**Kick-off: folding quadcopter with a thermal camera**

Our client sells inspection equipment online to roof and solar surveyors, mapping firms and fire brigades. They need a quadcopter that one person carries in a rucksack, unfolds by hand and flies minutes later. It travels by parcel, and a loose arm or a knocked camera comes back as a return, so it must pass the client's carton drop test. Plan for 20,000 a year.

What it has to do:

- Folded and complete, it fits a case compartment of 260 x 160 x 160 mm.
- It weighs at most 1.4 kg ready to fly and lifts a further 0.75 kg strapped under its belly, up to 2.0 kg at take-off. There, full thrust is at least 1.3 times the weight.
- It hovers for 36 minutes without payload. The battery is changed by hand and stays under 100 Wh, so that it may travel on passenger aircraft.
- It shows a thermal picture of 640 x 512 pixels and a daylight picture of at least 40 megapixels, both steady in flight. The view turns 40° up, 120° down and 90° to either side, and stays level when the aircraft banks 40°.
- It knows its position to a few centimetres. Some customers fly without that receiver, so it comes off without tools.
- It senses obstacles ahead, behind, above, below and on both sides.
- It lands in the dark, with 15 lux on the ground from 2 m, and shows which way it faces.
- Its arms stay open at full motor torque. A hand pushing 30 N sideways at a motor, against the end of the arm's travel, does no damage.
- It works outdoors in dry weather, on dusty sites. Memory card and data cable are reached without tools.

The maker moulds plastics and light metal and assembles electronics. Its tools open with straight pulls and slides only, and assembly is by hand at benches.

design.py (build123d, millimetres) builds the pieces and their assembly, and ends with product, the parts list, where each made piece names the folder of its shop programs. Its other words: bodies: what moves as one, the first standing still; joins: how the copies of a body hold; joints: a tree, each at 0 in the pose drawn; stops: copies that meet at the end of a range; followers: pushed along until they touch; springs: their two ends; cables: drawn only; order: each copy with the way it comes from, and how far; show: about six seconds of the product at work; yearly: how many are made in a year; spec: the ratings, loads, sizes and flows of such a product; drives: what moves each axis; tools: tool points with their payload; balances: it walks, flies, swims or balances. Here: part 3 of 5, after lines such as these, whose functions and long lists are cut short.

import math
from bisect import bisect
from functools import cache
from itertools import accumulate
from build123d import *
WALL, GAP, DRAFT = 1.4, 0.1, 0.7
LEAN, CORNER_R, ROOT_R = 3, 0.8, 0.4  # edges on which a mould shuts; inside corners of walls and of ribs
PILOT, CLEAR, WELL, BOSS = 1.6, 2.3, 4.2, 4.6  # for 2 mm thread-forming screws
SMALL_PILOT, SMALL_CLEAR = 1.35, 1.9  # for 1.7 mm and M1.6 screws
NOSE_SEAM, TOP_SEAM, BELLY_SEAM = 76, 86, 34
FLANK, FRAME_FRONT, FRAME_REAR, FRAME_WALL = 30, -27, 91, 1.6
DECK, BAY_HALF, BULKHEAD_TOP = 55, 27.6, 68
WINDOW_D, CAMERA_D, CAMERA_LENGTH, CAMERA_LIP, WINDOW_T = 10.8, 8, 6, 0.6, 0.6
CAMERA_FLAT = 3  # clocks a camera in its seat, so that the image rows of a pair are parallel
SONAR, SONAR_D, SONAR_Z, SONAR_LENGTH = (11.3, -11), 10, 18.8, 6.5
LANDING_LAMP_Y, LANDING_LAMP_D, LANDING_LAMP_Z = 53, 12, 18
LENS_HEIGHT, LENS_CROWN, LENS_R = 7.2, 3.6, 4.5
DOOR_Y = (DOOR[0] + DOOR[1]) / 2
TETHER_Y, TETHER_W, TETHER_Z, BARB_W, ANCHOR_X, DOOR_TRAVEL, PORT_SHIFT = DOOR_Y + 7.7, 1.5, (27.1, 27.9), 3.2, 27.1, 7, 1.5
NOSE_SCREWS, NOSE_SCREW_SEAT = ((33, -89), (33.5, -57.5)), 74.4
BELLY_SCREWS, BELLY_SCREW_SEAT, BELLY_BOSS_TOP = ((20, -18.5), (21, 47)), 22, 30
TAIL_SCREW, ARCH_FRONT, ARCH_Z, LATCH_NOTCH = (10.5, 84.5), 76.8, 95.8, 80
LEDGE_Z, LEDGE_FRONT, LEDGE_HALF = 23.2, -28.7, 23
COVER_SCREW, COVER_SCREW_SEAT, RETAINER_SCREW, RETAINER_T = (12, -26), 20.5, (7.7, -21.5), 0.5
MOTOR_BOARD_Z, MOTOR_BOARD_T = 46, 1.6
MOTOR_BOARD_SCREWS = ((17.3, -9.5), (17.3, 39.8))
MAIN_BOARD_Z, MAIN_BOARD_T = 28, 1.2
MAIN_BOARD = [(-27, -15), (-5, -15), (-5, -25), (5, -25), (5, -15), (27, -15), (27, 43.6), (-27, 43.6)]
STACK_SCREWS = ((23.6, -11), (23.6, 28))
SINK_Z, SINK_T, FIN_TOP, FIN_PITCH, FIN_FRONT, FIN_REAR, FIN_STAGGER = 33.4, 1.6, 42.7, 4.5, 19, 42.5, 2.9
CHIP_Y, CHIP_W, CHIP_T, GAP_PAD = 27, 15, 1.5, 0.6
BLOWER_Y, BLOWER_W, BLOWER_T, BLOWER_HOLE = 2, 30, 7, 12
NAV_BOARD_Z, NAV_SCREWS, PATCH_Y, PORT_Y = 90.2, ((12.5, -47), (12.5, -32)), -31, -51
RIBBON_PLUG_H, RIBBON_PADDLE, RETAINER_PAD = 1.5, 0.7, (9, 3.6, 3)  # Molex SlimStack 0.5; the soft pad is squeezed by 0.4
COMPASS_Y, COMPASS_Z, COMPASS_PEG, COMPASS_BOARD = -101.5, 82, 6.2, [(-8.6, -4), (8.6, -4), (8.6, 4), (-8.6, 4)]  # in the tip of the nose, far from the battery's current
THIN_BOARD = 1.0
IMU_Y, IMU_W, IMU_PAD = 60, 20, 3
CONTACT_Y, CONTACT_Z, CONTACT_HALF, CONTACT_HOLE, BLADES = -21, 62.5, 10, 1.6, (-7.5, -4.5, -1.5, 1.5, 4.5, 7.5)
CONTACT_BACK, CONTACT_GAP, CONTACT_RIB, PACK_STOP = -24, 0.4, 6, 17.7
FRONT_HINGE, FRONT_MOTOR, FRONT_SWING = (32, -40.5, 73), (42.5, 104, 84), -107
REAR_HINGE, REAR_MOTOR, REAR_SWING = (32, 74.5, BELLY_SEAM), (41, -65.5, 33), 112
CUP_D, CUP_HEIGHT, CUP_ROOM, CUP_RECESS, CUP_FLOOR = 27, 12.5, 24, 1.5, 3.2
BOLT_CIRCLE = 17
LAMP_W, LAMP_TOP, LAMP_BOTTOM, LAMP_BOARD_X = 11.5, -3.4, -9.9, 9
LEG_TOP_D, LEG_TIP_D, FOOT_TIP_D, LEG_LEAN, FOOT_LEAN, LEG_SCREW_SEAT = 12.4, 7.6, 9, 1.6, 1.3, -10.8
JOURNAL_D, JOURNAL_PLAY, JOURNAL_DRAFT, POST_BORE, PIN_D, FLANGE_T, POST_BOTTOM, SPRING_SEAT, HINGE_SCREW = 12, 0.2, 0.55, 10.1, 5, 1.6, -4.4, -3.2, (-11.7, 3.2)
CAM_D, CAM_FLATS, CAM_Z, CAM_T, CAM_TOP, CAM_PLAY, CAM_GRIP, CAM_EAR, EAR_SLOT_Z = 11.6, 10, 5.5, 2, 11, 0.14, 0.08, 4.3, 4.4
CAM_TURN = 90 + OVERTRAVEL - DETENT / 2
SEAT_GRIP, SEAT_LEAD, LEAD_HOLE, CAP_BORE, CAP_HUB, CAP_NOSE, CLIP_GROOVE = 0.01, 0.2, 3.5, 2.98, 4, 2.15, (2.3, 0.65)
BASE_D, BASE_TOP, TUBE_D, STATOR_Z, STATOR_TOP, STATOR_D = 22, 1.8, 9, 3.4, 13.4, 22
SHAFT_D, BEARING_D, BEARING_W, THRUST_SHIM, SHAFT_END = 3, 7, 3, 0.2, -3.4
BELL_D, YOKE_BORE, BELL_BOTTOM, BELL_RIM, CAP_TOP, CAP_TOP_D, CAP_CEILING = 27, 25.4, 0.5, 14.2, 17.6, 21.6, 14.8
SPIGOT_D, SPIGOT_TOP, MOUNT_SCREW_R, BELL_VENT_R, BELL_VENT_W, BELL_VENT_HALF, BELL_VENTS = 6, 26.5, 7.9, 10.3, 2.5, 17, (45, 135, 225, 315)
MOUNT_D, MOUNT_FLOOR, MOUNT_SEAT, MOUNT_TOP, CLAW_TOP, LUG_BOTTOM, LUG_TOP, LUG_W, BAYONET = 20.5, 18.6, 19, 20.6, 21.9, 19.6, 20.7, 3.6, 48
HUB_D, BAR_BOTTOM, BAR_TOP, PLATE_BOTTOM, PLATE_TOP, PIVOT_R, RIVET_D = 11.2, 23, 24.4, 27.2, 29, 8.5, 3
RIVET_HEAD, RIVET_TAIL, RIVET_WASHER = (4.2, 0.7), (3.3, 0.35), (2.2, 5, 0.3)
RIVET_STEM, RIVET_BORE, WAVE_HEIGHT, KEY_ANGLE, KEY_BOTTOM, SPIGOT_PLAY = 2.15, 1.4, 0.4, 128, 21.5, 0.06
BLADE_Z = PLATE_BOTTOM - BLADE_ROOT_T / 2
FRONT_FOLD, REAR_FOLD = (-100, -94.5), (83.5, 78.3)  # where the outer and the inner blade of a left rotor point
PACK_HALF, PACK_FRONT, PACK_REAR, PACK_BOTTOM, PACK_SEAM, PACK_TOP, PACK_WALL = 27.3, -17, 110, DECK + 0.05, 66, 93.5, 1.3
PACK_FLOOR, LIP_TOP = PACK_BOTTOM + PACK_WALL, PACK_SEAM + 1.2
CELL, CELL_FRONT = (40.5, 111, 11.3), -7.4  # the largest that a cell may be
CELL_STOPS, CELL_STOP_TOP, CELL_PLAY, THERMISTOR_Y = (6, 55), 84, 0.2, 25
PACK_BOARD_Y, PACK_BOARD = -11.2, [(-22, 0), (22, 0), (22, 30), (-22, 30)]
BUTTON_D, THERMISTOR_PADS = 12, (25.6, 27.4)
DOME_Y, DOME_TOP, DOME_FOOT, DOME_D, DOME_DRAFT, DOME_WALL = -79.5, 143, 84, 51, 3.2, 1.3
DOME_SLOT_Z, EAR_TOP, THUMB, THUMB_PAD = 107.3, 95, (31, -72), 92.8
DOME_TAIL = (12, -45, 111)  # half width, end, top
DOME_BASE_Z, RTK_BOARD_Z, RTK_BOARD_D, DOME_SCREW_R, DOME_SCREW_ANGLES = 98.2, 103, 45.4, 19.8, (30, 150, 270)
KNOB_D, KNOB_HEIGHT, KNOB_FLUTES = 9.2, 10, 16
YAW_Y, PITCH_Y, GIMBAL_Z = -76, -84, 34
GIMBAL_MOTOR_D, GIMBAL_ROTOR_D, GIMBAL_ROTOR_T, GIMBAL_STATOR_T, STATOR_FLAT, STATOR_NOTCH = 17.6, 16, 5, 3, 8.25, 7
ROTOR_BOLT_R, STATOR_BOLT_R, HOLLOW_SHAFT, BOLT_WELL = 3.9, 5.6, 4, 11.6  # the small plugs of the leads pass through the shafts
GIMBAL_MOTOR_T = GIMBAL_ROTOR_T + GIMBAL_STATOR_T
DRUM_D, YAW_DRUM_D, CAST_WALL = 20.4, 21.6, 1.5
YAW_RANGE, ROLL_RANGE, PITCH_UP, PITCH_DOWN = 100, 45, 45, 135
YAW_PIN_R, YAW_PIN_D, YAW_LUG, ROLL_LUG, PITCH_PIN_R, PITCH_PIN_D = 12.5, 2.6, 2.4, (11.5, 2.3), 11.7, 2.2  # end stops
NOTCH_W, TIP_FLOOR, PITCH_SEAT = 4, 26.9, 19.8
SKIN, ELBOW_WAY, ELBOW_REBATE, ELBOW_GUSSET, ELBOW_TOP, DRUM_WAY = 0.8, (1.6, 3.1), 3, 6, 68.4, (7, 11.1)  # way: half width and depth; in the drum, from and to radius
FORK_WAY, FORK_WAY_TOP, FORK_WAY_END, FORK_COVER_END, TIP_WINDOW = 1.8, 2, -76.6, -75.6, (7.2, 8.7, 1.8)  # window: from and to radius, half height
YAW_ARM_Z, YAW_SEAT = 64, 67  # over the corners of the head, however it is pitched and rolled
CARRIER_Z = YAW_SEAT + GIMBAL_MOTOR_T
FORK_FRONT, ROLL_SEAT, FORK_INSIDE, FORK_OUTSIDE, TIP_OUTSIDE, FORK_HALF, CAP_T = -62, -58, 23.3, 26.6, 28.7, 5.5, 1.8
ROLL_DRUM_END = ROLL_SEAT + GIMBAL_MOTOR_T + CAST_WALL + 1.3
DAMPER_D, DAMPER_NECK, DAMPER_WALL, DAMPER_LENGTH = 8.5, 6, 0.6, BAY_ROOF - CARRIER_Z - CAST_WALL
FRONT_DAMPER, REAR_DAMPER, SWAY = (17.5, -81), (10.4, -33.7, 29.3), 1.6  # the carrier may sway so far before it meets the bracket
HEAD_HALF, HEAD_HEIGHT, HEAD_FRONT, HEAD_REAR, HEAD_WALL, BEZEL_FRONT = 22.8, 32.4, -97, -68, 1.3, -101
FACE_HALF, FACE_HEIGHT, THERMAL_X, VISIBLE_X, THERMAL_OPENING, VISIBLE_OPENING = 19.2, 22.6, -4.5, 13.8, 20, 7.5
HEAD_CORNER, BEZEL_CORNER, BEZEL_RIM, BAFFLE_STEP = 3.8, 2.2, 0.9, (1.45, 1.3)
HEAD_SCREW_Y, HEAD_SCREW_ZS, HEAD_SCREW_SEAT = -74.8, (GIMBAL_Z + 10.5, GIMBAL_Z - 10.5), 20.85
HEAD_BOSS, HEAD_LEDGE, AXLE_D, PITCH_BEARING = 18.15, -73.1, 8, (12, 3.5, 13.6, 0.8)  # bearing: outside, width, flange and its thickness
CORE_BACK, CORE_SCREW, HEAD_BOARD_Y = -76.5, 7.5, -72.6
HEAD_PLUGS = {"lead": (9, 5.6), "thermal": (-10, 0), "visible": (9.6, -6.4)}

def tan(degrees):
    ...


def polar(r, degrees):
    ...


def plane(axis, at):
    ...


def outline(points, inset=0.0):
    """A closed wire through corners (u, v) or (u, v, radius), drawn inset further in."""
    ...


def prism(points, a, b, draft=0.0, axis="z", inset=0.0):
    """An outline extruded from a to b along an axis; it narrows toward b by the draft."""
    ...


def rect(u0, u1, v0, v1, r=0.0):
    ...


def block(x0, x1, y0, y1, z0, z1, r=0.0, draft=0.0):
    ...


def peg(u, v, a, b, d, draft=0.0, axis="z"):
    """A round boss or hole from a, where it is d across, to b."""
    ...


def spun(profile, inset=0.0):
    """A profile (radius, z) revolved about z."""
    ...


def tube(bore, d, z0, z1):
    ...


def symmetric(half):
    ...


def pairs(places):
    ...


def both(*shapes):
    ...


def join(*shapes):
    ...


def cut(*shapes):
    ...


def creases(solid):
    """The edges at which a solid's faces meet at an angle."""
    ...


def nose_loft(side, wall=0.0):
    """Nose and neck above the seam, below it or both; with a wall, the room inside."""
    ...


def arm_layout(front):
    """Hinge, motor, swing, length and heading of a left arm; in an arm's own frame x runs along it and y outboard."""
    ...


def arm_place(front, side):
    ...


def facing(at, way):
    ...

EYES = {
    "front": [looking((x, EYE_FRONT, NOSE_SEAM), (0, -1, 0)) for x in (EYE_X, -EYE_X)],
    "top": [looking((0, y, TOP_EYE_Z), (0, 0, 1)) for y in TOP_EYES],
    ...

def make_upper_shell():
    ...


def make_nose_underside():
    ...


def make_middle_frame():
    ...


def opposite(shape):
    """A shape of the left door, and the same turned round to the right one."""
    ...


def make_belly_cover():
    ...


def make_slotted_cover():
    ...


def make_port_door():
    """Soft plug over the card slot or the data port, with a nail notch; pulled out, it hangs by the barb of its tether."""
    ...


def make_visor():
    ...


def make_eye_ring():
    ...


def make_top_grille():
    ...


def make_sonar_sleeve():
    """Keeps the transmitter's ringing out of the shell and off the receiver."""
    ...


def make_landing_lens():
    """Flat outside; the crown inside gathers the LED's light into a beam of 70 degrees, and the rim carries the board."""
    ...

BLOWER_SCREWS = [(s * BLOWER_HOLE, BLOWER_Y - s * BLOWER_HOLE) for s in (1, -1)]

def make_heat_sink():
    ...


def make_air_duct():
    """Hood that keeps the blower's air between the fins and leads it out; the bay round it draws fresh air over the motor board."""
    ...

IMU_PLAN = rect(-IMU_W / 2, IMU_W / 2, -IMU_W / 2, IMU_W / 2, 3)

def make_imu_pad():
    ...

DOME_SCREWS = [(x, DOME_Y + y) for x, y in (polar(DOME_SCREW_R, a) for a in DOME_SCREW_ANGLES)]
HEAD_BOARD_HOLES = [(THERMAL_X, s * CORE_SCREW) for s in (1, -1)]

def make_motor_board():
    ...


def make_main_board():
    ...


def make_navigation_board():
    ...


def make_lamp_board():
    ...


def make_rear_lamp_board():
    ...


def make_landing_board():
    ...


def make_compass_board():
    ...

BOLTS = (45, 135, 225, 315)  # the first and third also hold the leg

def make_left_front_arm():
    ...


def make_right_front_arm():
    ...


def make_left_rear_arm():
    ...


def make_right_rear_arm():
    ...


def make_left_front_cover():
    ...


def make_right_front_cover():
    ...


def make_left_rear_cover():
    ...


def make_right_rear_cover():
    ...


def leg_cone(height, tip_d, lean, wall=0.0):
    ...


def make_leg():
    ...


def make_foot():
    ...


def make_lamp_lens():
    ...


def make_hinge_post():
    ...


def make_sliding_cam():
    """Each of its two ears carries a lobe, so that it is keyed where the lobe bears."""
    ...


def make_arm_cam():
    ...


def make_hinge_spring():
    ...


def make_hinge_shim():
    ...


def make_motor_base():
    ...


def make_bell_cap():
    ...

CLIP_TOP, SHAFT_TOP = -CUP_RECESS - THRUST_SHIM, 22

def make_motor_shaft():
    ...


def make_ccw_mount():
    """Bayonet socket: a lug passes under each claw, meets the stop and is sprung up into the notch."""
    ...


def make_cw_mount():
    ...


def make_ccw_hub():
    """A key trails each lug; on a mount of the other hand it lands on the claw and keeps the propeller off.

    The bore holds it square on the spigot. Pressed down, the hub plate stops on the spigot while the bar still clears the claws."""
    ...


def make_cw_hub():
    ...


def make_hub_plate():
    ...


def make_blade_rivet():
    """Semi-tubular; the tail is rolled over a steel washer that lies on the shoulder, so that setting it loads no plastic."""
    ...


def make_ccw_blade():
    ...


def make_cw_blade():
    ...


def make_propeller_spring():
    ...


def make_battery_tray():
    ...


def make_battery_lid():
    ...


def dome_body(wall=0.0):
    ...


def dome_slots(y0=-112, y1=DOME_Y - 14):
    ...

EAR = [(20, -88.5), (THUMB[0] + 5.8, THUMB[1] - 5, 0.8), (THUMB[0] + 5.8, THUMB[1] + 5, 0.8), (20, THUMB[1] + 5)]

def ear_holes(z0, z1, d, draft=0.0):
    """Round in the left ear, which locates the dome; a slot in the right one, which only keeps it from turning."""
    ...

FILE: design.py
@cache
def make_dome():
    bosses = [Pos(0, DOME_Y) * Rot(0, 0, a) * s for a in DOME_SCREW_ANGLES for s in (peg(DOME_SCREW_R, 0, RTK_BOARD_Z + THIN_BOARD, DOME_TOP, 4, -0.55), block(DOME_SCREW_R, 25, -0.5, 0.5, RTK_BOARD_Z + THIN_BOARD, 135, draft=-0.55))]
    with BuildPart() as p:
        join(dome_body(), *both(prism(EAR, DOME_FOOT, EAR_TOP, 2)))
        wall = p.faces().filter_by(GeomType.CONE).sort_by(SortBy.AREA)[-1]
        fillet([e for e in wall.edges() if e in creases(p.part) and DOME_FOOT + 1 < e.center().Z], DOME_WALL / 2)  # roots of the tail and the ears
        cut(dome_body(DOME_WALL), *ear_holes(DOME_FOOT - 1, THUMB_PAD, 7.2, 2))
        join(*(s for boss in bosses for s in (boss & dome_body(DOME_WALL / 2)).solids()))
        cut(Pos(0, 0, GAP) * nose_loft(1))
        cut(*dome_slots(), *ear_holes(90, 99, 3.3), *(peg(x, y, RTK_BOARD_Z, RTK_BOARD_Z + 7, PILOT) for x, y in DOME_SCREWS))
    return p.part


@cache
def make_dome_base():
    """Its tail stops short of the dome's wall, so that the gate's vestige has room."""
    top = DOME_BASE_Z + WALL
    with BuildPart() as p:
        join(peg(0, DOME_Y, DOME_BASE_Z, top, DOME_D - 4.7), block(-10.6, 10.6, DOME_Y, DOME_TAIL[1] - 2.3, DOME_BASE_Z, top, 1.5), *(peg(x, y, top, RTK_BOARD_Z, BOSS, 1) for x, y in DOME_SCREWS))
        cut(block(-4.8, 4.8, PORT_Y - 2, PORT_Y + 2, 97, 101, 1.5), *(peg(x, y, 97, 104, CLEAR) for x, y in DOME_SCREWS))
    return p.part


KNOB_BOLT_Z = 1.2


@cache
def make_thumb_knob():
    r = KNOB_D / 2
    with BuildPart() as p:
        join(spun([(0, 0), (r - 0.7, 0), (r - 0.1, 2.6), (r, 2.6), (r - 0.1, KNOB_HEIGHT, 0.6), (2.6, KNOB_HEIGHT), (2.4, KNOB_BOLT_Z + 3.6), (0, KNOB_BOLT_Z + 3.6)]))
        cut(*(peg(*polar(r + 0.15, k * 360 / KNOB_FLUTES), 3.2, KNOB_HEIGHT + 1, 0.9, -1) for k in range(KNOB_FLUTES)), Pos(0, 0, KNOB_BOLT_Z) * make_knob_bolt())
    return p.part


# ---------------------------------------------------------------- gimbal
def twin(points, middle, low, high, draft=1.5):
    """An outline drafted both ways from a parting line."""
    return prism(points, middle, high, draft).fuse(prism(points, middle, low, draft))


ROTOR_BOLTS, STATOR_BOLTS = ([polar(r, a) for a in (90, 210, 330)] for r in (ROTOR_BOLT_R, STATOR_BOLT_R))
YAW_MOTOR = Location((0, YAW_Y, YAW_SEAT), (0, 0, 180))
ROLL_MOTOR = Location(Plane((0, ROLL_SEAT, GIMBAL_Z), (1, 0, 0), (0, 1, 0)))
PITCH_MOTOR = Location(Plane((-PITCH_SEAT, PITCH_Y, GIMBAL_Z), (0, -1, 0), (-1, 0, 0)))
CHEEK_R, CARRIER_T = 4.4, 1.8
CARRIER_FOOT = REAR_DAMPER[1] - CHEEK_R - SWAY - CARRIER_T
CARRIER_KNEE_Z = 63.6
CARRIER_KNEE = CARRIER_FOOT - (CARRIER_KNEE_Z - REAR_DAMPER[2]) * tan(LEAN)
CARRIER_LINE = [(-95, CARRIER_Z), (-58, CARRIER_Z, 4), (CARRIER_KNEE, CARRIER_KNEE_Z, 3), (CARRIER_FOOT, REAR_DAMPER[2])]  # its lower and front face


def motor_holes(motor, bolts, z0, z1):
    """Screw holes and the way for the leads in a seat of a gimbal motor."""
    return [motor * peg(x, y, z0, z1, d) for x, y, d in ((0, 0, HOLLOW_SHAFT), *((*b, SMALL_CLEAR) for b in bolts))]

@cache
def carrier_casting():
    x, y, z = REAR_DAMPER
    ear, top = x + DAMPER_LENGTH, CARRIER_Z + CAST_WALL
    back = [(CARRIER_FOOT + CARRIER_T, z), (CARRIER_KNEE + 1.9, CARRIER_KNEE_Z + 1.2, 4.6), (-57.4, top, 5.5), (-66, top), (-66, CARRIER_Z)]
    with BuildPart() as p:
        strip = prism(CARRIER_LINE[1:] + back, -22, 22, axis="x")
        join(strip & prism(symmetric([(ear + CAST_WALL - 0.05, z - 1), (ear + CAST_WALL - 0.2, z + 5.5, 2), (9.2, z + 13, 5), (8, top + 1)]), -70, -35, axis="y"))
        join(peg(0, YAW_Y, CARRIER_Z, top, YAW_DRUM_D + 2), prism(symmetric([(8, YAW_Y + 7), (FRONT_DAMPER[0] + 4.6, FRONT_DAMPER[1] + 3.5, 4), (FRONT_DAMPER[0] + 4.6, FRONT_DAMPER[1] - 4.6, 4), (6, FRONT_DAMPER[1] - 4)]), CARRIER_Z, top))
        join(*both(prism([(CARRIER_FOOT + GAP, z), (y - 3, z - 4.8, 3), (y + 4.8, z - 4.8, 4.2), (y + 4.8, z + 4.8, 4.7), (CARRIER_FOOT + GAP, z + 4.8)], ear - 1, ear + 3, axis="x") & twin(rect(ear - 0.06, ear + CAST_WALL + 0.06, -50, -20), z, z - 6, z + 6, 1)))
        u, v = polar(YAW_PIN_R, 90 - YAW_RANGE - math.degrees(math.asin(((YAW_PIN_D + YAW_LUG) / 2 - 0.14) / YAW_PIN_R)))
        join(*both(peg(u, YAW_Y + v, CARRIER_Z, CARRIER_Z - 3, YAW_PIN_D, 2)))
        cut(*(peg(u, v, CARRIER_Z - 1, top + 1, DAMPER_NECK) for u, v in pairs([FRONT_DAMPER])))
    return p.part


@cache
def make_carrier():
    with BuildPart() as p:
        add(carrier_casting())
        cut(peg(*REAR_DAMPER[1:], -25, 25, DAMPER_NECK, axis="x"), *motor_holes(YAW_MOTOR, STATOR_BOLTS, 0, GIMBAL_MOTOR_T + 2))
    return p.part


@cache
def bracket_casting():
    x, y, z = REAR_DAMPER
    low, ear_x, ear_y = LEDGE_Z - CAST_WALL, *COVER_SCREW
    with BuildPart() as p:
        join(*both(prism([(x - CAST_WALL - 0.1, y), (x + 0.1, y), (x + 0.1, ear_y - 4.6), (ear_x + 2.7, ear_y - 3), (ear_x + 2.7, ear_y + 2.7, 2.6), (x - CAST_WALL - 0.1, ear_y + 2.7, 3)], low, LEDGE_Z)))
        join(block(-x + 0.5, x - 0.5, LEDGE_FRONT - 2.2, LEDGE_FRONT - 0.3, low, LEDGE_Z))
        cheek = prism([(y - 1.8, low), (LEDGE_FRONT - 0.3, low), (y + 4.5, z + 4.5, 4.4), (y - CHEEK_R + 0.2, z + 4.5, 4.2), (y - CHEEK_R - 0.05, z - 3, 3)], x - 3, x + 2, axis="x")
        join(*both(cheek & block(x - CAST_WALL - 0.12, x + 0.12, -50, -20, low, z + 6, draft=1)))
    return p.part


@cache
def make_gimbal_bracket():
    with BuildPart() as p:
        add(bracket_casting())
        cut(peg(*REAR_DAMPER[1:], -15, 15, DAMPER_NECK, axis="x"), *(peg(x, y, 15, 24, CLEAR) for x, y in pairs([COVER_SCREW])))
    return p.part


def damper_skin(inset, reach):
    """The two beads, and the necks so far beyond them."""
    neck = DAMPER_NECK / 2
    half = [(-inset, -reach), (neck, -reach), (neck, 0.35, 0.2), (DAMPER_D / 2 + 0.55, DAMPER_LENGTH / 4 + 0.15, 1)]
    return spun([*half, (neck - 0.15, DAMPER_LENGTH / 2, 0.3), *((r, DAMPER_LENGTH - z, *more) for r, z, *more in half[::-1])], inset)


@cache
def make_damper():
    """A thin bellows of two beads between the plates; a shoulder and a head at each end hold it in their holes, and the head's cone leads it in."""
    neck, end = DAMPER_NECK / 2, CAST_WALL + 0.05
    ends = [spun([(0, -end - 2.2), (neck - 0.2, -end - 2.2), (neck + 1.1, -end - 0.4), (neck + 1.1, -end), (0, -end)]), peg(0, 0, 0, 0.7, DAMPER_NECK + 1.1)]
    with BuildPart() as p:
        join(damper_skin(0, end), *ends, *(s.mirror(Plane.XY.offset(DAMPER_LENGTH / 2)) for s in ends))
        cut(damper_skin(DAMPER_WALL, 6))
    return p.part


RETAINER = symmetric([(4.5, -2.8), (RETAINER_SCREW[0] + 2.1, -1.7, 1.6), (RETAINER_SCREW[0] + 2.1, 1.7, 1.6), (4.5, 2.8)])


@cache
def make_ribbon_retainer():
    with BuildPart() as p:
        join(prism(RETAINER, 0, RETAINER_T))
        cut(*(peg(s * RETAINER_SCREW[0], 0, -1, 1, SMALL_CLEAR) for s in (1, -1)))
    return p.part


@cache
def make_retainer_pad():
    """Presses the gimbal's plug into its socket."""
    length, width, thick = RETAINER_PAD
    with BuildPart() as p:
        join(block(-length / 2, length / 2, -width / 2, width / 2, 0, thick, 1))
    return p.part


DRUM_MOUTH = ROLL_SEAT + 0.5
ELBOW_FACE = [(DRUM_MOUTH - 0.4 - ELBOW_GUSSET, YAW_ARM_Z, 2), (DRUM_MOUTH - 0.4, YAW_ARM_Z - ELBOW_GUSSET, 2), (DRUM_MOUTH, GIMBAL_Z + 6)]  # its lower and front face


def under_elbow(front):
    return [(front, YAW_ARM_Z), *ELBOW_FACE, (front, GIMBAL_Z + 6)]


def elbow_layer(half, depth, front, low, draft=0.0):
    """All within a depth of the elbow's face, from a place under the yaw motor down to a height; it widens outward by the draft."""
    face = under_elbow(front + depth)
    layer = prism(face, -half, half, axis="x", inset=-depth)
    if draft:
        layer = layer.fuse(*both(prism(face, half, half + depth * tan(draft), 90 - draft, "x", -depth)))
    return layer & block(-9, 9, -90, -40, low, 80)


def elbow_ways(grow=0.0):
    """The channel from the yaw shaft down the elbow, and the rebate for its cover."""
    half, depth = ELBOW_WAY
    return [elbow_layer(half + grow, depth + grow, YAW_Y - HOLLOW_SHAFT / 2 + GAP - grow, GIMBAL_Z + 8, 3), elbow_layer(ELBOW_REBATE + grow, SKIN + 0.05 + grow, YAW_Y + 4, GIMBAL_Z + DRUM_D / 2 + 0.2 - grow)]


def drum_way(grow=0.0):
    """The channel's last stretch, over the roll motor and through its seat."""
    half = ELBOW_WAY[0] + 0.25
    return prism(rect(-half, half, GIMBAL_Z + DRUM_WAY[0], GIMBAL_Z + DRUM_WAY[1]), DRUM_MOUTH - 0.5, ROLL_SEAT + GIMBAL_MOTOR_T + CAST_WALL + GAP, 1.8, "y", -grow)


def yaw_pockets():
    """For the yaw motor, and for the heads of its screws."""
    return [peg(0, YAW_Y, YAW_SEAT, CARRIER_Z, GIMBAL_MOTOR_D, -2.5), peg(0, YAW_Y, YAW_SEAT - CAST_WALL, 55, BOLT_WELL, -3)]


@cache
def yaw_arm_casting():
    mouth, seat, knee = DRUM_MOUTH, ROLL_SEAT + GIMBAL_MOTOR_T, ROLL_SEAT + 5.4
    with BuildPart() as p:
        join(peg(0, YAW_Y, YAW_ARM_Z, CARRIER_Z - 0.8, YAW_DRUM_D, 1.5), peg(0, GIMBAL_Z, mouth, ROLL_DRUM_END, DRUM_D, axis="y"))
        elbow = [(YAW_Y + 6, YAW_ARM_Z), *ELBOW_FACE, (knee + 0.6, GIMBAL_Z + 6), (knee, ELBOW_TOP, 7), (YAW_Y + 6, ELBOW_TOP)]
        join(prism(elbow, -8, 8, axis="x") & block(-6.6, 6.6, -90, -40, GIMBAL_Z + 5, ELBOW_TOP + 1, draft=1.5))
        join(block(-YAW_LUG / 2, YAW_LUG / 2, YAW_Y + 9.8, YAW_Y + YAW_PIN_R + 1.3, YAW_SEAT - 0.1, CARRIER_Z - 1, draft=1))
        join(block(-3.2, 3.2, knee - 1, ROLL_DRUM_END - 0.02, GIMBAL_Z + 9.2, GIMBAL_Z + DRUM_WAY[1] + 1.1, 0.8, 2))  # ridge over the leads
        cut(*yaw_pockets())
        cut(peg(0, GIMBAL_Z, seat, mouth - 1, GIMBAL_MOTOR_D + GAP, -1.8, "y"), peg(0, GIMBAL_Z, seat + CAST_WALL, ROLL_DRUM_END + 1, 18, axis="y"))
        cut(*elbow_ways(), drum_way())
    return p.part


@cache
def make_yaw_arm():
    with BuildPart() as p:
        add(yaw_arm_casting())
        cut(*motor_holes(YAW_MOTOR, ROTOR_BOLTS, -3, 1)[1:], *motor_holes(ROLL_MOTOR, STATOR_BOLTS, GIMBAL_MOTOR_T - 1, GIMBAL_MOTOR_T + 2))
    return p.part


@cache
def make_yaw_arm_cover():
    """A tongue reaches between the screws under the yaw shaft, and a foot keeps the leads off the roll rotor."""
    half, foot = ELBOW_WAY[0] - 0.05, GIMBAL_Z + GIMBAL_MOTOR_D / 2 + GAP
    with BuildPart() as p:
        join(elbow_layer(ELBOW_REBATE - GAP, SKIN, YAW_Y + 4.2, GIMBAL_Z + DRUM_D / 2 + 0.3), elbow_layer(half, SKIN, YAW_Y - HOLLOW_SHAFT / 2 + 0.3, foot))
        join(block(-half, half, DRUM_MOUTH + 0.3, ROLL_SEAT + GIMBAL_ROTOR_T - 0.2, foot, foot + SKIN))
        cut(prism(under_elbow(-90), -9, 9, axis="x"))
    return p.part


FORK_FACE = [(FORK_INSIDE, FORK_FRONT - 2.4, 2), (FORK_INSIDE - 3.3, FORK_FRONT, 2)]  # the left half of its inside


def within_fork(depth, end, z0, z1, draft):
    """The room between the prongs and a depth into them, from an end on; it narrows upward by the draft."""
    return prism(symmetric([(FORK_INSIDE, end + depth), *FORK_FACE]), z1, z0, -draft, inset=-depth)


def fork_way(grow=0.0):
    """A rebate all round the inside, open downward."""
    return within_fork(FORK_WAY + grow, FORK_WAY_END - grow, GIMBAL_Z - DRUM_D / 2 - 1, GIMBAL_Z + FORK_WAY_TOP + grow, 1.5)


def tip_window():
    near, far, half = TIP_WINDOW
    return prism(rect(PITCH_Y + near, PITCH_Y + far, GIMBAL_Z - half, GIMBAL_Z + half, 0.4), TIP_FLOOR + GAP, FORK_INSIDE + SKIN, 2, "x")


def fork_eyes():
    """The cored holes in the left tip, for the bearing, and in the right one, round the pitch rotor."""
    return [peg(PITCH_Y, GIMBAL_Z, side * (TIP_FLOOR + 0.5), side * (FORK_INSIDE - 1), d, 2, "x") for side, d in ((1, PITCH_BEARING[0] - 0.7), (-1, GIMBAL_ROTOR_D + 0.6))]


@cache
def fork_casting():
    z = GIMBAL_Z
    plan = [*symmetric([(FORK_INSIDE, PITCH_Y + 8.6), *FORK_FACE]), *symmetric([(FORK_OUTSIDE, PITCH_Y + 8.6), (FORK_OUTSIDE, FORK_FRONT - 1.2, 2), (FORK_OUTSIDE - 5, ROLL_SEAT - 0.5, 2)])[::-1]]
    tip = peg(PITCH_Y, z, FORK_INSIDE - 1, TIP_OUTSIDE, DRUM_D, axis="x") & twin(rect(FORK_INSIDE, 40, -100, -60), z, z - 12, z + 12)
    with BuildPart() as p:
        join(twin(plan, z, z - FORK_HALF, z + FORK_HALF), *both(tip), peg(0, z, FORK_FRONT - 0.1, ROLL_SEAT, DRUM_D, axis="y"))
        join(*both(twin(rect(ROLL_LUG[0], ROLL_LUG[0] + 2.6, ROLL_SEAT - 1, ROLL_SEAT + 2.6), z, z - ROLL_LUG[1], z + ROLL_LUG[1])))
        cut(peg(0, z, ROLL_SEAT - CAST_WALL, FORK_FRONT - 1, BOLT_WELL, -3, "y"), *both(peg(PITCH_Y, z, TIP_FLOOR, 31, 18, axis="x")), *fork_eyes())
        # the pitch stator's seat, with a shoulder and a flat
        cut(PITCH_MOTOR * peg(0, 0, GIMBAL_ROTOR_T, GIMBAL_MOTOR_T, GIMBAL_MOTOR_D + 0.06, -2).cut(block(STATOR_FLAT + 0.03, 12, -9, 9, GIMBAL_ROTOR_T, GIMBAL_MOTOR_T, draft=2)))
        cut(fork_way(), tip_window())
    return p.part


@cache
def make_fork():
    with BuildPart() as p:
        add(fork_casting())
        cut(peg(PITCH_Y, GIMBAL_Z, 20, 31, PITCH_BEARING[0] - SEAT_GRIP, axis="x"), *motor_holes(ROLL_MOTOR, ROTOR_BOLTS, -3, 1))
    return p.part


@cache
def make_fork_cover():
    """Wall and floor of the leads' channel."""
    low, top = GIMBAL_Z - FORK_HALF + 0.15, GIMBAL_Z + FORK_WAY_TOP
    with BuildPart() as p:
        join(within_fork(FORK_WAY + GAP, PITCH_Y, low, low + SKIN, 1.5))
        cut(block(-2, 2, FORK_FRONT, ROLL_SEAT, low, top))
        join(within_fork(SKIN + 0.05, PITCH_Y, low, top, 0.55))
        cut(within_fork(0.05, PITCH_Y - 1, low, top, -0.55), block(-30, 30, PITCH_Y - 2, FORK_COVER_END, top, low, draft=DRAFT))
    return p.part


@cache
def make_gimbal_cap():
    r = DRUM_D / 2 - 0.1
    with BuildPart() as p:
        join(spun([(0, CAP_T), (r - 1, CAP_T), (r, CAP_T - 0.9), (r, 0), (8.95, 0), (8.95, -0.7), (8.1, -0.7), (7.9, CAP_T - 1.1), (0, CAP_T - 1.1)]))
        cut(block(7, 9.1, -NOTCH_W / 2, NOTCH_W / 2, -1, 0.55) & peg(0, 0, -1, 1, 18))  # way for the leads
    return p.part


def octagon(half, height, corner, r):
    """The head's outline across the line of sight, with chamfered corners."""
    low, high = GIMBAL_Z - height / 2, GIMBAL_Z + height / 2
    return symmetric([(half - corner, low, r), (half, low + corner, r), (half, high - corner, r), (half - corner, high, r)])


HEAD_OUTLINE = octagon(HEAD_HALF, HEAD_HEIGHT, HEAD_CORNER, 1.5)


def head_section(y0, y1, draft=0.0, inset=0.0):
    return prism(HEAD_OUTLINE, y0, y1, draft, "y", inset)


def head_body(wall=0.0):
    bevel = HEAD_REAR - 3.5 - wall / 2
    return head_section(HEAD_FRONT, bevel, 1, wall).fuse(head_section(bevel, HEAD_REAR - wall, 45, wall + (bevel - HEAD_FRONT) * tan(1)))


def side_pad(z0, z1, front, proud=0.0):
    """A thickening of the housing's left wall, from front to the back of the housing; all have one drafted face."""
    return prism(rect(HEAD_BOSS - proud + (HEAD_SCREW_Y - front) * tan(1), 25, z0, z1), front, HEAD_REAR, -1, "y")


def rotor_recess(grow=0.0):
    return PITCH_MOTOR * peg(0, 0, -grow, 6, GIMBAL_ROTOR_D + GAP + grow, -2)


@cache
def housing_casting():
    with BuildPart() as p:
        join(head_body(), *both(peg(PITCH_Y, GIMBAL_Z, HEAD_HALF, HEAD_HALF - 1, DRUM_D - 2, -10, "x")))
        beside_fork = lambda taper: math.degrees(math.asin((FORK_HALF + PITCH_PIN_D / 2 - taper) / PITCH_PIN_R))
        pins = [(*polar(PITCH_PIN_R, PITCH_UP + beside_fork(0)), FORK_INSIDE + 1.5), (*polar(PITCH_PIN_R, -PITCH_DOWN - beside_fork(0.04)), FORK_OUTSIDE - 0.3)]  # the second reaches past the fork's cover
        join(*(peg(PITCH_Y + u, GIMBAL_Z + v, 1.2 - HEAD_HALF, -reach, PITCH_PIN_D, 1, "x") for u, v, reach in pins))
        cut(head_body(HEAD_WALL))
        # pads for the axle and the pitch motor; in each corner one for a screw, with a ledge on which the camera frame seats
        pads = [side_pad(GIMBAL_Z - 5.3, GIMBAL_Z + 5.3, PITCH_Y - 5.5), side_pad(GIMBAL_Z - 9.4, GIMBAL_Z + 9.4, PITCH_Y - 9.5).mirror(Plane.YZ)]
        for z, way in zip(HEAD_SCREW_ZS, (1, -1)):
            pads += both(side_pad(z - 2.6 * way, z + 8 * way, HEAD_SCREW_Y - 2.8), side_pad(z - 2.4 * way, z + 8 * way, HEAD_LEDGE, 1.3))
        join(*(s for pad in pads for s in (pad & head_body(HEAD_WALL / 2)).solids()))
        cut(rotor_recess(), *both(*(peg(HEAD_SCREW_Y, z, HEAD_SCREW_SEAT, 25, 3.4, -2, "x") for z in HEAD_SCREW_ZS)))
    return p.part


@cache
def make_camera_housing():
    with BuildPart() as p:
        add(housing_casting())
        cut(peg(PITCH_Y, GIMBAL_Z, 15, 25, AXLE_D, axis="x"), *(peg(HEAD_SCREW_Y, z, -25, 25, SMALL_CLEAR, axis="x") for z in HEAD_SCREW_ZS), *motor_holes(PITCH_MOTOR, ROTOR_BOLTS, -3, 1))
    return p.part


def face_outline(y0, y1, inset=0.0, draft=0.0):
    return prism(rect(-FACE_HALF, FACE_HALF, GIMBAL_Z - FACE_HEIGHT / 2, GIMBAL_Z + FACE_HEIGHT / 2, 2.6), y0, y1, draft, "y", inset)


@cache
def make_bezel():
    with BuildPart() as p:
        rim = octagon(FACE_HALF + BEZEL_RIM, FACE_HEIGHT + 2 * BEZEL_RIM, BEZEL_CORNER, 1.5)
        facets = Solid.make_loft([plane("y", HEAD_FRONT - 1.2) * outline(HEAD_OUTLINE), plane("y", BEZEL_FRONT) * outline(rim)], ruled=True)
        join(head_section(HEAD_FRONT, HEAD_FRONT - 1.2), facets, head_section(HEAD_FRONT, HEAD_FRONT + 1.8, 2, HEAD_WALL + 0.05))
        cut(face_outline(BEZEL_FRONT + 1.4, BEZEL_FRONT - 1, -0.05, -2), head_section(HEAD_FRONT + 2, HEAD_FRONT - 1.2, 2, HEAD_WALL + 1.15))
        cut(prism(rect(-FACE_HALF + 1.2, FACE_HALF - 1.2, GIMBAL_Z - FACE_HEIGHT / 2 + 0.3, GIMBAL_Z + FACE_HEIGHT / 2 - 0.3, 2), BEZEL_FRONT + 1, HEAD_FRONT, 2, "y"))
    return p.part


@cache
def make_faceplate():
    front = BEZEL_FRONT + 0.2
    with BuildPart() as p:
        join(face_outline(front, BEZEL_FRONT + 1.4), peg(THERMAL_X, GIMBAL_Z, BEZEL_FRONT + 1.4, front + 4.5, THERMAL_OPENING + 1.6, 26, "y"))
        narrower, deeper = BAFFLE_STEP
        cut(*(peg(THERMAL_X, GIMBAL_Z, front + k * deeper, front + (k + 1) * deeper, THERMAL_OPENING - k * narrower, 8, "y") for k in range(4)))  # stepped against stray light
        cut(peg(VISIBLE_X, GIMBAL_Z, front, front + 2, VISIBLE_OPENING + 0.8, 18, "y"))
    return p.part


VISIBLE_BACK, VISIBLE_W, FRAME_LUG, FRAME_THREAD = -91, 10, 14.6, 3


@cache
def frame_casting():
    """Plate for the thermal core, two ribs with a seat for the visible camera, and four lugs for the side screws."""
    back, half = CORE_BACK + CAST_WALL, VISIBLE_W / 2
    with BuildPart() as p:
        join(prism(rect(-16.2, HEAD_BOSS - 0.15, GIMBAL_Z - 12, GIMBAL_Z + 12, 2), CORE_BACK, back, axis="y"))
        join(*both(*(prism(rect(FRAME_LUG, HEAD_BOSS - 0.05, z - 2.2, z + 2.2, 0.8), CORE_BACK, HEAD_LEDGE, axis="y") for z in HEAD_SCREW_ZS)))
        join(*(prism(rect(VISIBLE_X - 4.5, VISIBLE_X + 4.1, GIMBAL_Z + s * 3.9, GIMBAL_Z + s * 6.7, 0.8), CORE_BACK, VISIBLE_BACK - 1.5, 1.5, "y") for s in (1, -1)))
        join(*(peg(x, GIMBAL_Z + v, back, HEAD_BOARD_Y - THIN_BOARD, 4.4, 3, "y") for x, v in (*HEAD_BOARD_HOLES, HEAD_PLUGS["lead"], HEAD_PLUGS["visible"])))
        cut(prism(rect(VISIBLE_X - 4.5, HEAD_HALF, GIMBAL_Z - 2.5, GIMBAL_Z + 2.5, 1), CORE_BACK - 1, back + 1, axis="y"))  # notch for the leads, open towards the axle
        cut(prism(rect(0, 25, GIMBAL_Z - half - 0.03, GIMBAL_Z + half + 0.03), VISIBLE_BACK, VISIBLE_BACK - 3, -2, "y"))
    return p.part


@cache
def make_camera_frame():
    with BuildPart() as p:
        add(frame_casting())
        cut(*both(*(peg(HEAD_SCREW_Y, z, HEAD_BOSS - 0.05 - FRAME_THREAD, 20, 1.6, axis="x") for z in HEAD_SCREW_ZS)))
        cut(*(peg(x, GIMBAL_Z + v, CORE_BACK - 1, HEAD_BOARD_Y, SMALL_CLEAR, axis="y") for x, v in HEAD_BOARD_HOLES))
    return p.part


AXLE_LENGTH, AXLE_BORE, AXLE_HEAD, AXLE_PLAY = 9.3, 5.5, (9, 0.5), 0.03


@cache
def make_pitch_axle():
    """Slid through the bearing into the housing and set with retaining compound, so that no press loads the pitch motor."""
    r, bore = (AXLE_D - AXLE_PLAY) / 2, AXLE_BORE / 2
    with BuildPart() as p:
        join(spun([(bore, -AXLE_LENGTH), (r - 0.3, -AXLE_LENGTH), (r, 0.3 - AXLE_LENGTH), (r, 0), (AXLE_HEAD[0] / 2, 0), (AXLE_HEAD[0] / 2, AXLE_HEAD[1]), (bore, AXLE_HEAD[1])]))
    return p.part


# ---------------------------------------------------------------- bought parts
def solid(plus, minus=()):
    with BuildPart() as p:
        join(*plus)
        if minus:
            cut(*minus)
    return p.part


@cache
def pan_screw(d, length, head, height, pointed=False, lobes=4):
    """Pan head screw with a cross or a six-lobe recess; the head bears on z = 0."""
    r, tip, reach, half = d / 2, (0.8 * d if pointed else 0.12 * d), 0.25 * head, 0.07 * head
    body = spun([(0, -length), (0.1 * d if pointed else r - tip, -length), (r, tip - length), (r, 0), (head / 2, 0), (head / 2, 0.45 * height), (0.32 * head, height), (0, height)])
    return solid([body], [Rot(0, 0, 360 * k / lobes) * block(-reach, reach, -half, half, height + 0.1, 0.35 * height, draft=4) for k in range(lobes // 2)])


def tapping(d, length, lobes=4):
    return pan_screw(d, length, *{2: (3.8, 1.66), 1.7: (3.2, 1.41)}[d], True, lobes)


def machine_screw(d, length):
    return pan_screw(d, length, 2 * d, {2: 1.6, 1.6: 1.3}[d])


@cache
def make_knob_bolt():
    return solid([prism([polar(3.175, 60 * k) for k in range(6)], 0, 2), peg(0, 0, 0, -8, 3)])


def e_clip(groove, d, thickness):
    return solid([tube(groove, d, 0, thickness)], [prism([(0, -0.42 * groove), (d, -0.6 * groove), (d, 0.6 * groove), (0, 0.42 * groove)], -1, 2)])


@cache
def make_vision_camera():
    face = -WINDOW_T
    return solid([spun([(0, face - 0.05), (1, face - 0.1), (1.7, face - 0.4), (2.4, face - 0.4), (3, face), (WINDOW_D / 2, face), (WINDOW_D / 2, face - CAMERA_LIP), (CAMERA_D / 2, face - CAMERA_LIP), (CAMERA_D / 2, -CAMERA_LENGTH), (0, -CAMERA_LENGTH)])],
                 [block(-5, 5, CAMERA_FLAT, 5, face - CAMERA_LIP, -CAMERA_LENGTH)])


@cache
def make_sonar():
    mesh = [block(-a, a, -b, b, -1, 0.5).moved(Pos(k * 1.2 * (a < b), k * 1.2 * (a > b))) & peg(0, 0, -1, 1, 7.6) for k in range(-2, 3) for a, b in ((0.12, 4), (4, 0.12))]
    return solid([spun([(0, 0.25), (3.8, 0.25), (3.8, 0), (SONAR_D / 2, 0, 0.4), (SONAR_D / 2, SONAR_LENGTH), (0, SONAR_LENGTH)])], mesh)


@cache
def make_stator():
    """Twelve wound teeth on a ring."""
    teeth = [s for k in range(12) for s in (block(5.2, 10.4, -0.8, 0.8, STATOR_Z, STATOR_TOP), block(6.9, 9.9, -1.7, 1.7, STATOR_Z - 1.2, STATOR_TOP + 1, 0.5), block(10.1, 10.8, -2.1, 2.1, STATOR_Z, STATOR_TOP))]
    return solid([tube(TUBE_D + 0.04, 12, STATOR_Z, STATOR_TOP), *(Rot(0, 0, 15 + 30 * (k // 3)) * s for k, s in enumerate(teeth))])


@cache
def make_magnet_ring():
    magnets = [Rot(0, 0, k * 360 / 14) * block(STATOR_D / 2 + 0.25, YOKE_BORE / 2 + 0.1, -2.1, 2.1, STATOR_Z - 0.3, BELL_RIM - 1.1) for k in range(14)]
    return solid([tube(YOKE_BORE + 0.04, BELL_D, BELL_BOTTOM, BELL_RIM), *magnets])


@cache
def make_leg_antenna():
    return solid([leg_cone(FRONT_MOTOR[2], LEG_TIP_D, LEG_LEAN, 1.32) & block(-9, 9, -0.4, 0.4, -72, -18)])


@cache
def make_gimbal_rotor():
    bore, r, top = HOLLOW_SHAFT / 2, GIMBAL_ROTOR_D / 2, GIMBAL_ROTOR_T - GAP
    return solid([spun([(bore, 0), (r, 0), (r, top - 0.8), (r - 0.8, top), (bore, top)]), tube(HOLLOW_SHAFT, 5, 1, GIMBAL_MOTOR_T - 0.2)], [peg(x, y, 0, GIMBAL_STATOR_T, 1.6) for x, y in ROTOR_BOLTS])


@cache
def make_gimbal_stator():
    lead_notch = block(-9, -STATOR_NOTCH, -NOTCH_W / 2, NOTCH_W / 2, 0, 9)
    return solid([tube(5.06, GIMBAL_MOTOR_D, GIMBAL_ROTOR_T, GIMBAL_MOTOR_T)], [block(STATOR_FLAT, 12, -9, 9, 0, 9), lead_notch, *(peg(x, y, 0, 9, 1.6) for x, y in STATOR_BOLTS)])


THERMAL_FRONT = -96


@cache
def make_thermal_core():
    return solid([block(-10.5, 10.5, -10.5, 10.5, 0, 11.5, 1.5), peg(0, 0, 11, CORE_BACK - THERMAL_FRONT, 15.4)], [peg(0, 0, CORE_BACK - THERMAL_FRONT - 2, 30, 12.4), peg(0, 0, 5.5, 30, 10.4), *(peg(0, s * CORE_SCREW, 0, 5, 1.6) for s in (1, -1))])


@cache
def make_blower():
    half = BLOWER_W / 2
    holes = [peg(s * BLOWER_HOLE, -s * BLOWER_HOLE, -1, 9, CLEAR) for s in (1, -1)]
    return solid([block(-half, half, -half, half, 0, BLOWER_T, 2)], [tube(9, 20, 1, 8), block(-9, 11, 0, 16, 1, BLOWER_T - 1).cut(peg(0, 0, 0, 9, 9)), *holes])


def blade_slots(y0, y1, clear):
    return [block(x - 0.3 - clear, x + 0.3 + clear, y0, y1, CONTACT_Z - 2 - clear, CONTACT_Z + 2 + clear) for x in BLADES]


@cache
def make_contact_block():
    return solid([block(-CONTACT_HALF, CONTACT_HALF, CONTACT_BACK, PACK_FRONT - CONTACT_GAP, MOTOR_BOARD_Z + MOTOR_BOARD_T, CONTACT_Z + 3.5, 0.8), *blade_slots(CONTACT_Y, PACK_FRONT + 3.4, 0)])


@cache
def make_pack_socket():
    """Its flange lies behind the tray's front wall."""
    low, high, wall = CONTACT_Z - 3.3, CONTACT_Z + 3.3, PACK_FRONT + PACK_WALL + GAP
    body = [block(-CONTACT_HALF, CONTACT_HALF, PACK_FRONT, PACK_BOARD_Y - MOTOR_BOARD_T, low, high), block(-CONTACT_HALF - 1.5, CONTACT_HALF + 1.5, wall, wall + 1, low, high)]
    return solid(body, blade_slots(PACK_FRONT - 1, PACK_FRONT + 3.7, 0.02))


@cache
def make_power_button():
    lamps = [peg(x, 4, 0.6, 2, 1) for x in (-2.4, -0.8, 0.8, 2.4)]
    return solid([spun([(0, -5), (7, -5), (7, -PACK_WALL - 0.15), (BUTTON_D / 2, -PACK_WALL - 0.15), (BUTTON_D / 2, 0), (6.8, 0), (6.8, 0.8), (3.2, 0.8), (3.2, 0.3), (2.8, 0.3), (2.8, 1.1), (0, 1.1)])], lamps)


# ---------------------------------------------------------------- places
ARMS = [(True, 1), (True, -1), (False, 1), (False, -1)]  # front left, front right, rear left, rear right
CLOCKWISE = (0, 3)
HINGES = [Location((s * arm_layout(f)[0][0], *arm_layout(f)[0][1:]), (0, 0, 90 - 90 * s)) for f, s in ARMS]
SWINGS = [s * arm_layout(f)[2] for f, s in ARMS]
ROTORS = [Location((s * arm_layout(f)[1][0], *arm_layout(f)[1][1:])) for f, s in ARMS]
CUPS = [Location(rotor.position, arm_place(f, s).orientation) for rotor, (f, s) in zip(ROTORS, ARMS)]
FOLDS = [[a if s > 0 else 180 - a for a in (FRONT_FOLD if f else REAR_FOLD)] for f, s in ARMS]
PIVOTS = [[rotor * Pos(s * way * PIVOT_R, 0) for way in (1, -1)] for rotor, (f, s) in zip(ROTORS, ARMS)]
BLADE_PLACES = [[pivot * Location((0, 0, BLADE_Z), (0, 0, a)) for pivot, a in zip(pivots, folds)] for pivots, folds in zip(PIVOTS, FOLDS)]
ALL_EYES = [place for places in EYES.values() for place in places]
UP, DOWN = (0, 0, 1), (0, 0, -1)
FLIP = Rot(180, 0, 0)
LAMP_PLACE = Location(Plane((LAMP_BOARD_X, 0, (LAMP_TOP + LAMP_BOTTOM) / 2), (0, 1, 0), (1, 0, 0)))
HEAD_BOARD_PLACE = Location(Plane((0, HEAD_BOARD_Y, GIMBAL_Z), (1, 0, 0), (0, -1, 0)))
LANDING_PLACE = Pos(0, LANDING_LAMP_Y, LANDING_LAMP_Z + LENS_HEIGHT + THIN_BOARD) * FLIP
THERMISTOR_PLACE = Pos(0, THERMISTOR_Y, PACK_FLOOR + 3 * CELL[2])
RIBBON_FACE = MAIN_BOARD_Z - RIBBON_PLUG_H - RIBBON_PADDLE
PACK_BOARD_PLACE = Location(Plane((0, PACK_BOARD_Y, PACK_FLOOR), (1, 0, 0), (0, -1, 0)))
CORE_PLACE = Location(Plane((THERMAL_X, CORE_BACK, GIMBAL_Z), (1, 0, 0), (0, -1, 0)))
CAP_PLACES = [Location(Plane((0, ROLL_DRUM_END, GIMBAL_Z), UP, (0, 1, 0))), *(Location(Plane((s * TIP_OUTSIDE, PITCH_Y, GIMBAL_Z), (0, 1, 0), (s, 0, 0))) for s in (1, -1))]
PITCH_BEARING_PLACE = facing((TIP_FLOOR + PITCH_BEARING[3], PITCH_Y, GIMBAL_Z), (1, 0, 0))  # its outer face
IMU_TOP = DECK - FRAME_WALL


def from_below(places, z):
    return [Pos(x, y, z) * FLIP for x, y in places]


if __name__ == "__main__":
    inner_ring, outer_ring = solid([tube(SHAFT_D, 4.3, 0, BEARING_W)]), solid([tube(4.6, BEARING_D, 0, BEARING_W)])
    hinge_clip, shaft_clip, thrust_shim = e_clip(4, 9, 0.7), e_clip(2.3, 6, 0.6), solid([tube(SHAFT_D + 0.05, 4.3, 0, THRUST_SHIM)])
    window, insert, sleeve = solid([peg(0, 0, -WINDOW_T, 0, WINDOW_D)]), solid([tube(3, 4, -4, 0)]), solid([tube(3, LEAD_HOLE - 0.04, -CUP_RECESS - 0.5, BASE_TOP + 0.2)])
    wave_washer, rivet_washer = solid([tube(RIVET_D + 0.2, 6.5, 0, WAVE_HEIGHT)]), solid([tube(*RIVET_WASHER[:2], 0, RIVET_WASHER[2])])
    liner = solid([tube(HOLLOW_SHAFT - 0.48, HOLLOW_SHAFT - 0.08, -CAST_WALL, GIMBAL_MOTOR_T + CAST_WALL)], [block(0, 3, -0.1, 0.1, -5, 15)])
    bearing_d, bearing_w, flange_d, flange_t = PITCH_BEARING
    cell = solid([prism(rect(-CELL[0] / 2, CELL[0] / 2, 0, CELL[2], 2), 0, CELL[1], axis="y")])
    assembly = Compound(children=[
        Location() * make_middle_frame(),  # Middle frame-1
        Location() * make_upper_shell(),  # Upper shell-1
        Location() * make_nose_underside(),  # Nose underside-1
        Location() * make_belly_cover(),  # Belly cover-1
        Location() * make_slotted_cover(),  # Slotted cover-1
        *[place * make_port_door() for place in opposite(Location())],  # Port door
        Location() * make_visor(),  # Visor-1
        *[place * make_eye_ring() for place in EYES["front"]],  # Eye ring
        Location() * make_top_grille(),  # Top grille-1
        *[place * make_vision_camera() for place in ALL_EYES],  # Vision camera
        *[place * window for place in ALL_EYES],  # Camera window
        *[Pos(x, y, SONAR_Z) * make_sonar() for x, y in pairs([SONAR])],  # Ultrasonic transducer

        *[Pos(x, y, SONAR_Z) * make_sonar_sleeve() for x, y in pairs([SONAR])],  # Sonar sleeve
        Pos(0, LANDING_LAMP_Y, LANDING_LAMP_Z) * make_landing_lens(),  # Landing lens-1
        LANDING_PLACE * make_landing_board(),  # Landing board-1
        Pos(0, COMPASS_Y, COMPASS_Z) * make_compass_board(),  # Compass board-1
        *[Pos(x, y, THUMB_PAD) * insert for x, y in pairs([THUMB])],  # Insert
        *[place * tapping(2, 10, lobes=6) for place in from_below(pairs(NOSE_SCREWS), NOSE_SCREW_SEAT)],  # Nose screw
        *[place * tapping(2, 8) for place in from_below(pairs([TAIL_SCREW]), ARCH_Z)],  # Tail screw
        *[place * tapping(2, 14, lobes=6) for place in from_below(pairs(BELLY_SCREWS), BELLY_SCREW_SEAT)],  # Belly screw
        *[place * machine_screw(2, 4) for place in from_below(pairs([REAR_HINGE[:2]]), BELLY_SEAM + POST_BOTTOM - WALL)],  # Bulge screw
        *[place * tapping(2, 8, lobes=6) for place in from_below(pairs([COVER_SCREW]), COVER_SCREW_SEAT)],  # Cover screw
        Pos(0, 0, MOTOR_BOARD_Z) * make_motor_board(),  # Motor board-1
        *[place * tapping(2, 6) for place in from_below(pairs(MOTOR_BOARD_SCREWS), MOTOR_BOARD_Z)],  # Motor board screw
        Location() * make_contact_block(),  # Contact block-1
        Pos(0, 0, MAIN_BOARD_Z) * make_main_board(),  # Main board-1
        Pos(MAIN_BOARD[5][0], DOOR_Y - PORT_SHIFT, MAIN_BOARD_Z + MAIN_BOARD_T) * solid([prism(rect(-4.5, 4.5, 0, 3.2, 1.3), -7.3, 0, axis="x")], [prism(rect(-4.17, 4.17, 0.32, 2.88, 1.1), -6.3, 1, axis="x")]),  # Data socket-1
        Pos(MAIN_BOARD[0][0], DOOR_Y + PORT_SHIFT, MAIN_BOARD_Z + MAIN_BOARD_T) * solid([block(0, 15, -7, 7, 0, 1.8)], [block(-1, 14, -5.55, 5.55, 0.4, 1.5)]),  # Card slot-1
        Pos(0, CHIP_Y, MAIN_BOARD_Z + MAIN_BOARD_T) * solid([block(-CHIP_W / 2, CHIP_W / 2, -CHIP_W / 2, CHIP_W / 2, 0, CHIP_T)]),  # Processor-1
        Location() * make_heat_sink(),  # Heat sink-1
        Pos(0, CHIP_Y, MAIN_BOARD_Z + MAIN_BOARD_T + CHIP_T) * solid([block(-7, 7, -7, 7, 0, GAP_PAD, 2)]),  # Thermal pad-1
        Location() * make_air_duct(),  # Air duct-1
        *[place * tapping(2, 12) for place in from_below(pairs(STACK_SCREWS), MAIN_BOARD_Z)],  # Stack screw
        Pos(0, BLOWER_Y, SINK_Z + SINK_T) * make_blower(),  # Blower-1
        *[Pos(x, y, SINK_Z + SINK_T + BLOWER_T) * machine_screw(2, 10) for x, y in BLOWER_SCREWS],  # Blower screw
        Pos(0, IMU_Y, IMU_TOP - IMU_PAD) * make_imu_pad(),  # Inertial pad-1
        Pos(0, IMU_Y, IMU_TOP - IMU_PAD) * solid([prism(IMU_PLAN, -9, 0)]),  # Inertial module-1
        Pos(0, 0, NAV_BOARD_Z) * make_navigation_board(),  # Navigation board-1
        *[Pos(x, y, NAV_BOARD_Z + THIN_BOARD) * tapping(2, 6) for x, y in pairs(NAV_SCREWS)],  # Navigation screw
        Pos(0, PATCH_Y, NAV_BOARD_Z + THIN_BOARD) * solid([block(-9, 9, -9, 9, 0, 4, 2)]),  # Patch antenna-1
        Pos(0, PORT_Y, NAV_BOARD_Z + THIN_BOARD) * solid([block(-4.5, 4.5, -1.6, 1.6, 0, 5.6, 1.3)], [block(-4.17, 4.17, -1.28, 1.28, 1, 6, 1.1)]),  # Accessory socket-1
        arm_place(True, 1) * make_left_front_arm(),  # Left front arm-1
        arm_place(True, -1) * make_right_front_arm(),  # Right front arm-1
        arm_place(False, 1) * make_left_rear_arm(),  # Left rear arm-1
        arm_place(False, -1) * make_right_rear_arm(),  # Right rear arm-1
        arm_place(True, 1) * make_left_front_cover(),  # Left front cover-1
        arm_place(True, -1) * make_right_front_cover(),  # Right front cover-1
        arm_place(False, 1) * make_left_rear_cover(),  # Left rear cover-1
        arm_place(False, -1) * make_right_rear_cover(),  # Right rear cover-1
        *[cup * make_leg() for cup in CUPS[:2]],  # Leg
        *[cup * make_leg_antenna() for cup in CUPS[:2]],  # Leg antenna
        *[cup * make_foot() for cup in CUPS[2:]],  # Foot
        *[cup * make_lamp_lens() for cup in CUPS],  # Lamp lens
        *[cup * LAMP_PLACE * make_lamp_board() for cup in CUPS[:2]],  # Lamp board
        *[cup * LAMP_PLACE * make_rear_lamp_board() for cup in CUPS[2:]],  # Rear lamp board
        *[hinge * make_hinge_post() for hinge in HINGES],  # Hinge post
        *[hinge * Pos(0, 0, SPRING_SEAT) * make_hinge_spring() for hinge in HINGES],  # Hinge spring
        *[hinge * make_sliding_cam() for hinge in HINGES],  # Sliding cam
        *[hinge * Rot(0, 0, math.copysign(CAM_TURN, swing)) * make_arm_cam() for hinge, swing in zip(HINGES, SWINGS)],  # Arm cam
        *[hinge * Pos(0, 0, CAM_TOP + 0.03) * hinge_clip for hinge in HINGES],  # Hinge clip
        *[hinge * make_hinge_shim() for hinge in HINGES],  # Hinge shim
        *[hinge * Pos(HINGE_SCREW[0], s * HINGE_SCREW[1], -FLANGE_T) * FLIP * tapping(2, 8) for hinge in HINGES for s in (1, -1)],  # Hinge screw
        *[cup * make_motor_base() for cup in CUPS],  # Motor base
        *[cup * Pos(-BOLT_CIRCLE / 2, 0) * sleeve for cup in CUPS],  # Lead sleeve
        *[cup * make_stator() for cup in CUPS],  # Stator
        *[cup * Pos(0, 0, z) * outer_ring for cup in CUPS for z in (-CUP_RECESS, STATOR_TOP - BEARING_W)],  # Bearing outer ring
        *[rotor * Pos(0, 0, z) * inner_ring for rotor in ROTORS for z in (-CUP_RECESS, STATOR_TOP - BEARING_W)],  # Bearing inner ring
        *[rotor * make_magnet_ring() for rotor in ROTORS],  # Magnet ring
        *[rotor * make_bell_cap() for rotor in ROTORS],  # Bell cap
        *[rotor * make_motor_shaft() for rotor in ROTORS],  # Motor shaft
        *[rotor * Pos(0, 0, CLIP_TOP) * thrust_shim for rotor in ROTORS],  # Thrust shim
        *[rotor * Pos(0, 0, CLIP_TOP - 0.62) * shaft_clip for rotor in ROTORS],  # Shaft clip
        *[cup * Pos(*polar(BOLT_CIRCLE / 2, a), -CUP_FLOOR) * FLIP * machine_screw(2, 4) for cup in CUPS for a in BOLTS[1::2]],  # Motor screw
        *[cup * Pos(*polar(BOLT_CIRCLE / 2, a), LEG_SCREW_SEAT) * FLIP * machine_screw(2, 12) for cup in CUPS for a in BOLTS[::2]],  # Leg screw
        *[ROTORS[k] * make_cw_mount() for k in CLOCKWISE],  # CW mount
        *[ROTORS[k] * make_ccw_mount() for k in (1, 2)],  # CCW mount
        *[rotor * Pos(s * MOUNT_SCREW_R, 0, MOUNT_SEAT) * machine_screw(2, 4) for rotor in ROTORS for s in (1, -1)],  # Mount screw
        *[rotor * Pos(0, 0, CAP_TOP) * make_propeller_spring() for rotor in ROTORS],  # Propeller spring
        *[ROTORS[k] * make_cw_hub() for k in CLOCKWISE],  # CW hub
        *[ROTORS[k] * make_ccw_hub() for k in (1, 2)],  # CCW hub
        *[rotor * make_hub_plate() for rotor in ROTORS],  # Hub plate
        *[pivot * make_blade_rivet() for pivots in PIVOTS for pivot in pivots],  # Blade rivet
        *[pivot * Pos(0, 0, BAR_TOP) * wave_washer for pivots in PIVOTS for pivot in pivots],  # Wave washer
        *[pivot * Pos(0, 0, BAR_BOTTOM - RIVET_WASHER[2]) * rivet_washer for pivots in PIVOTS for pivot in pivots],  # Rivet washer
        *[place * make_cw_blade() for k in CLOCKWISE for place in BLADE_PLACES[k]],  # CW blade
        *[place * make_ccw_blade() for k in (1, 2) for place in BLADE_PLACES[k]],  # CCW blade
        Location() * make_battery_tray(),  # Battery tray-1
        Location() * make_battery_lid(),  # Battery lid-1
        *[Pos(0, CELL_FRONT, PACK_FLOOR + k * CELL[2]) * cell for k in range(3)],  # Cell
        THERMISTOR_PLACE * solid([block(-1.8, 1.8, 0, 25, 0, 0.5, 0.8)]),  # Cell thermistor-1
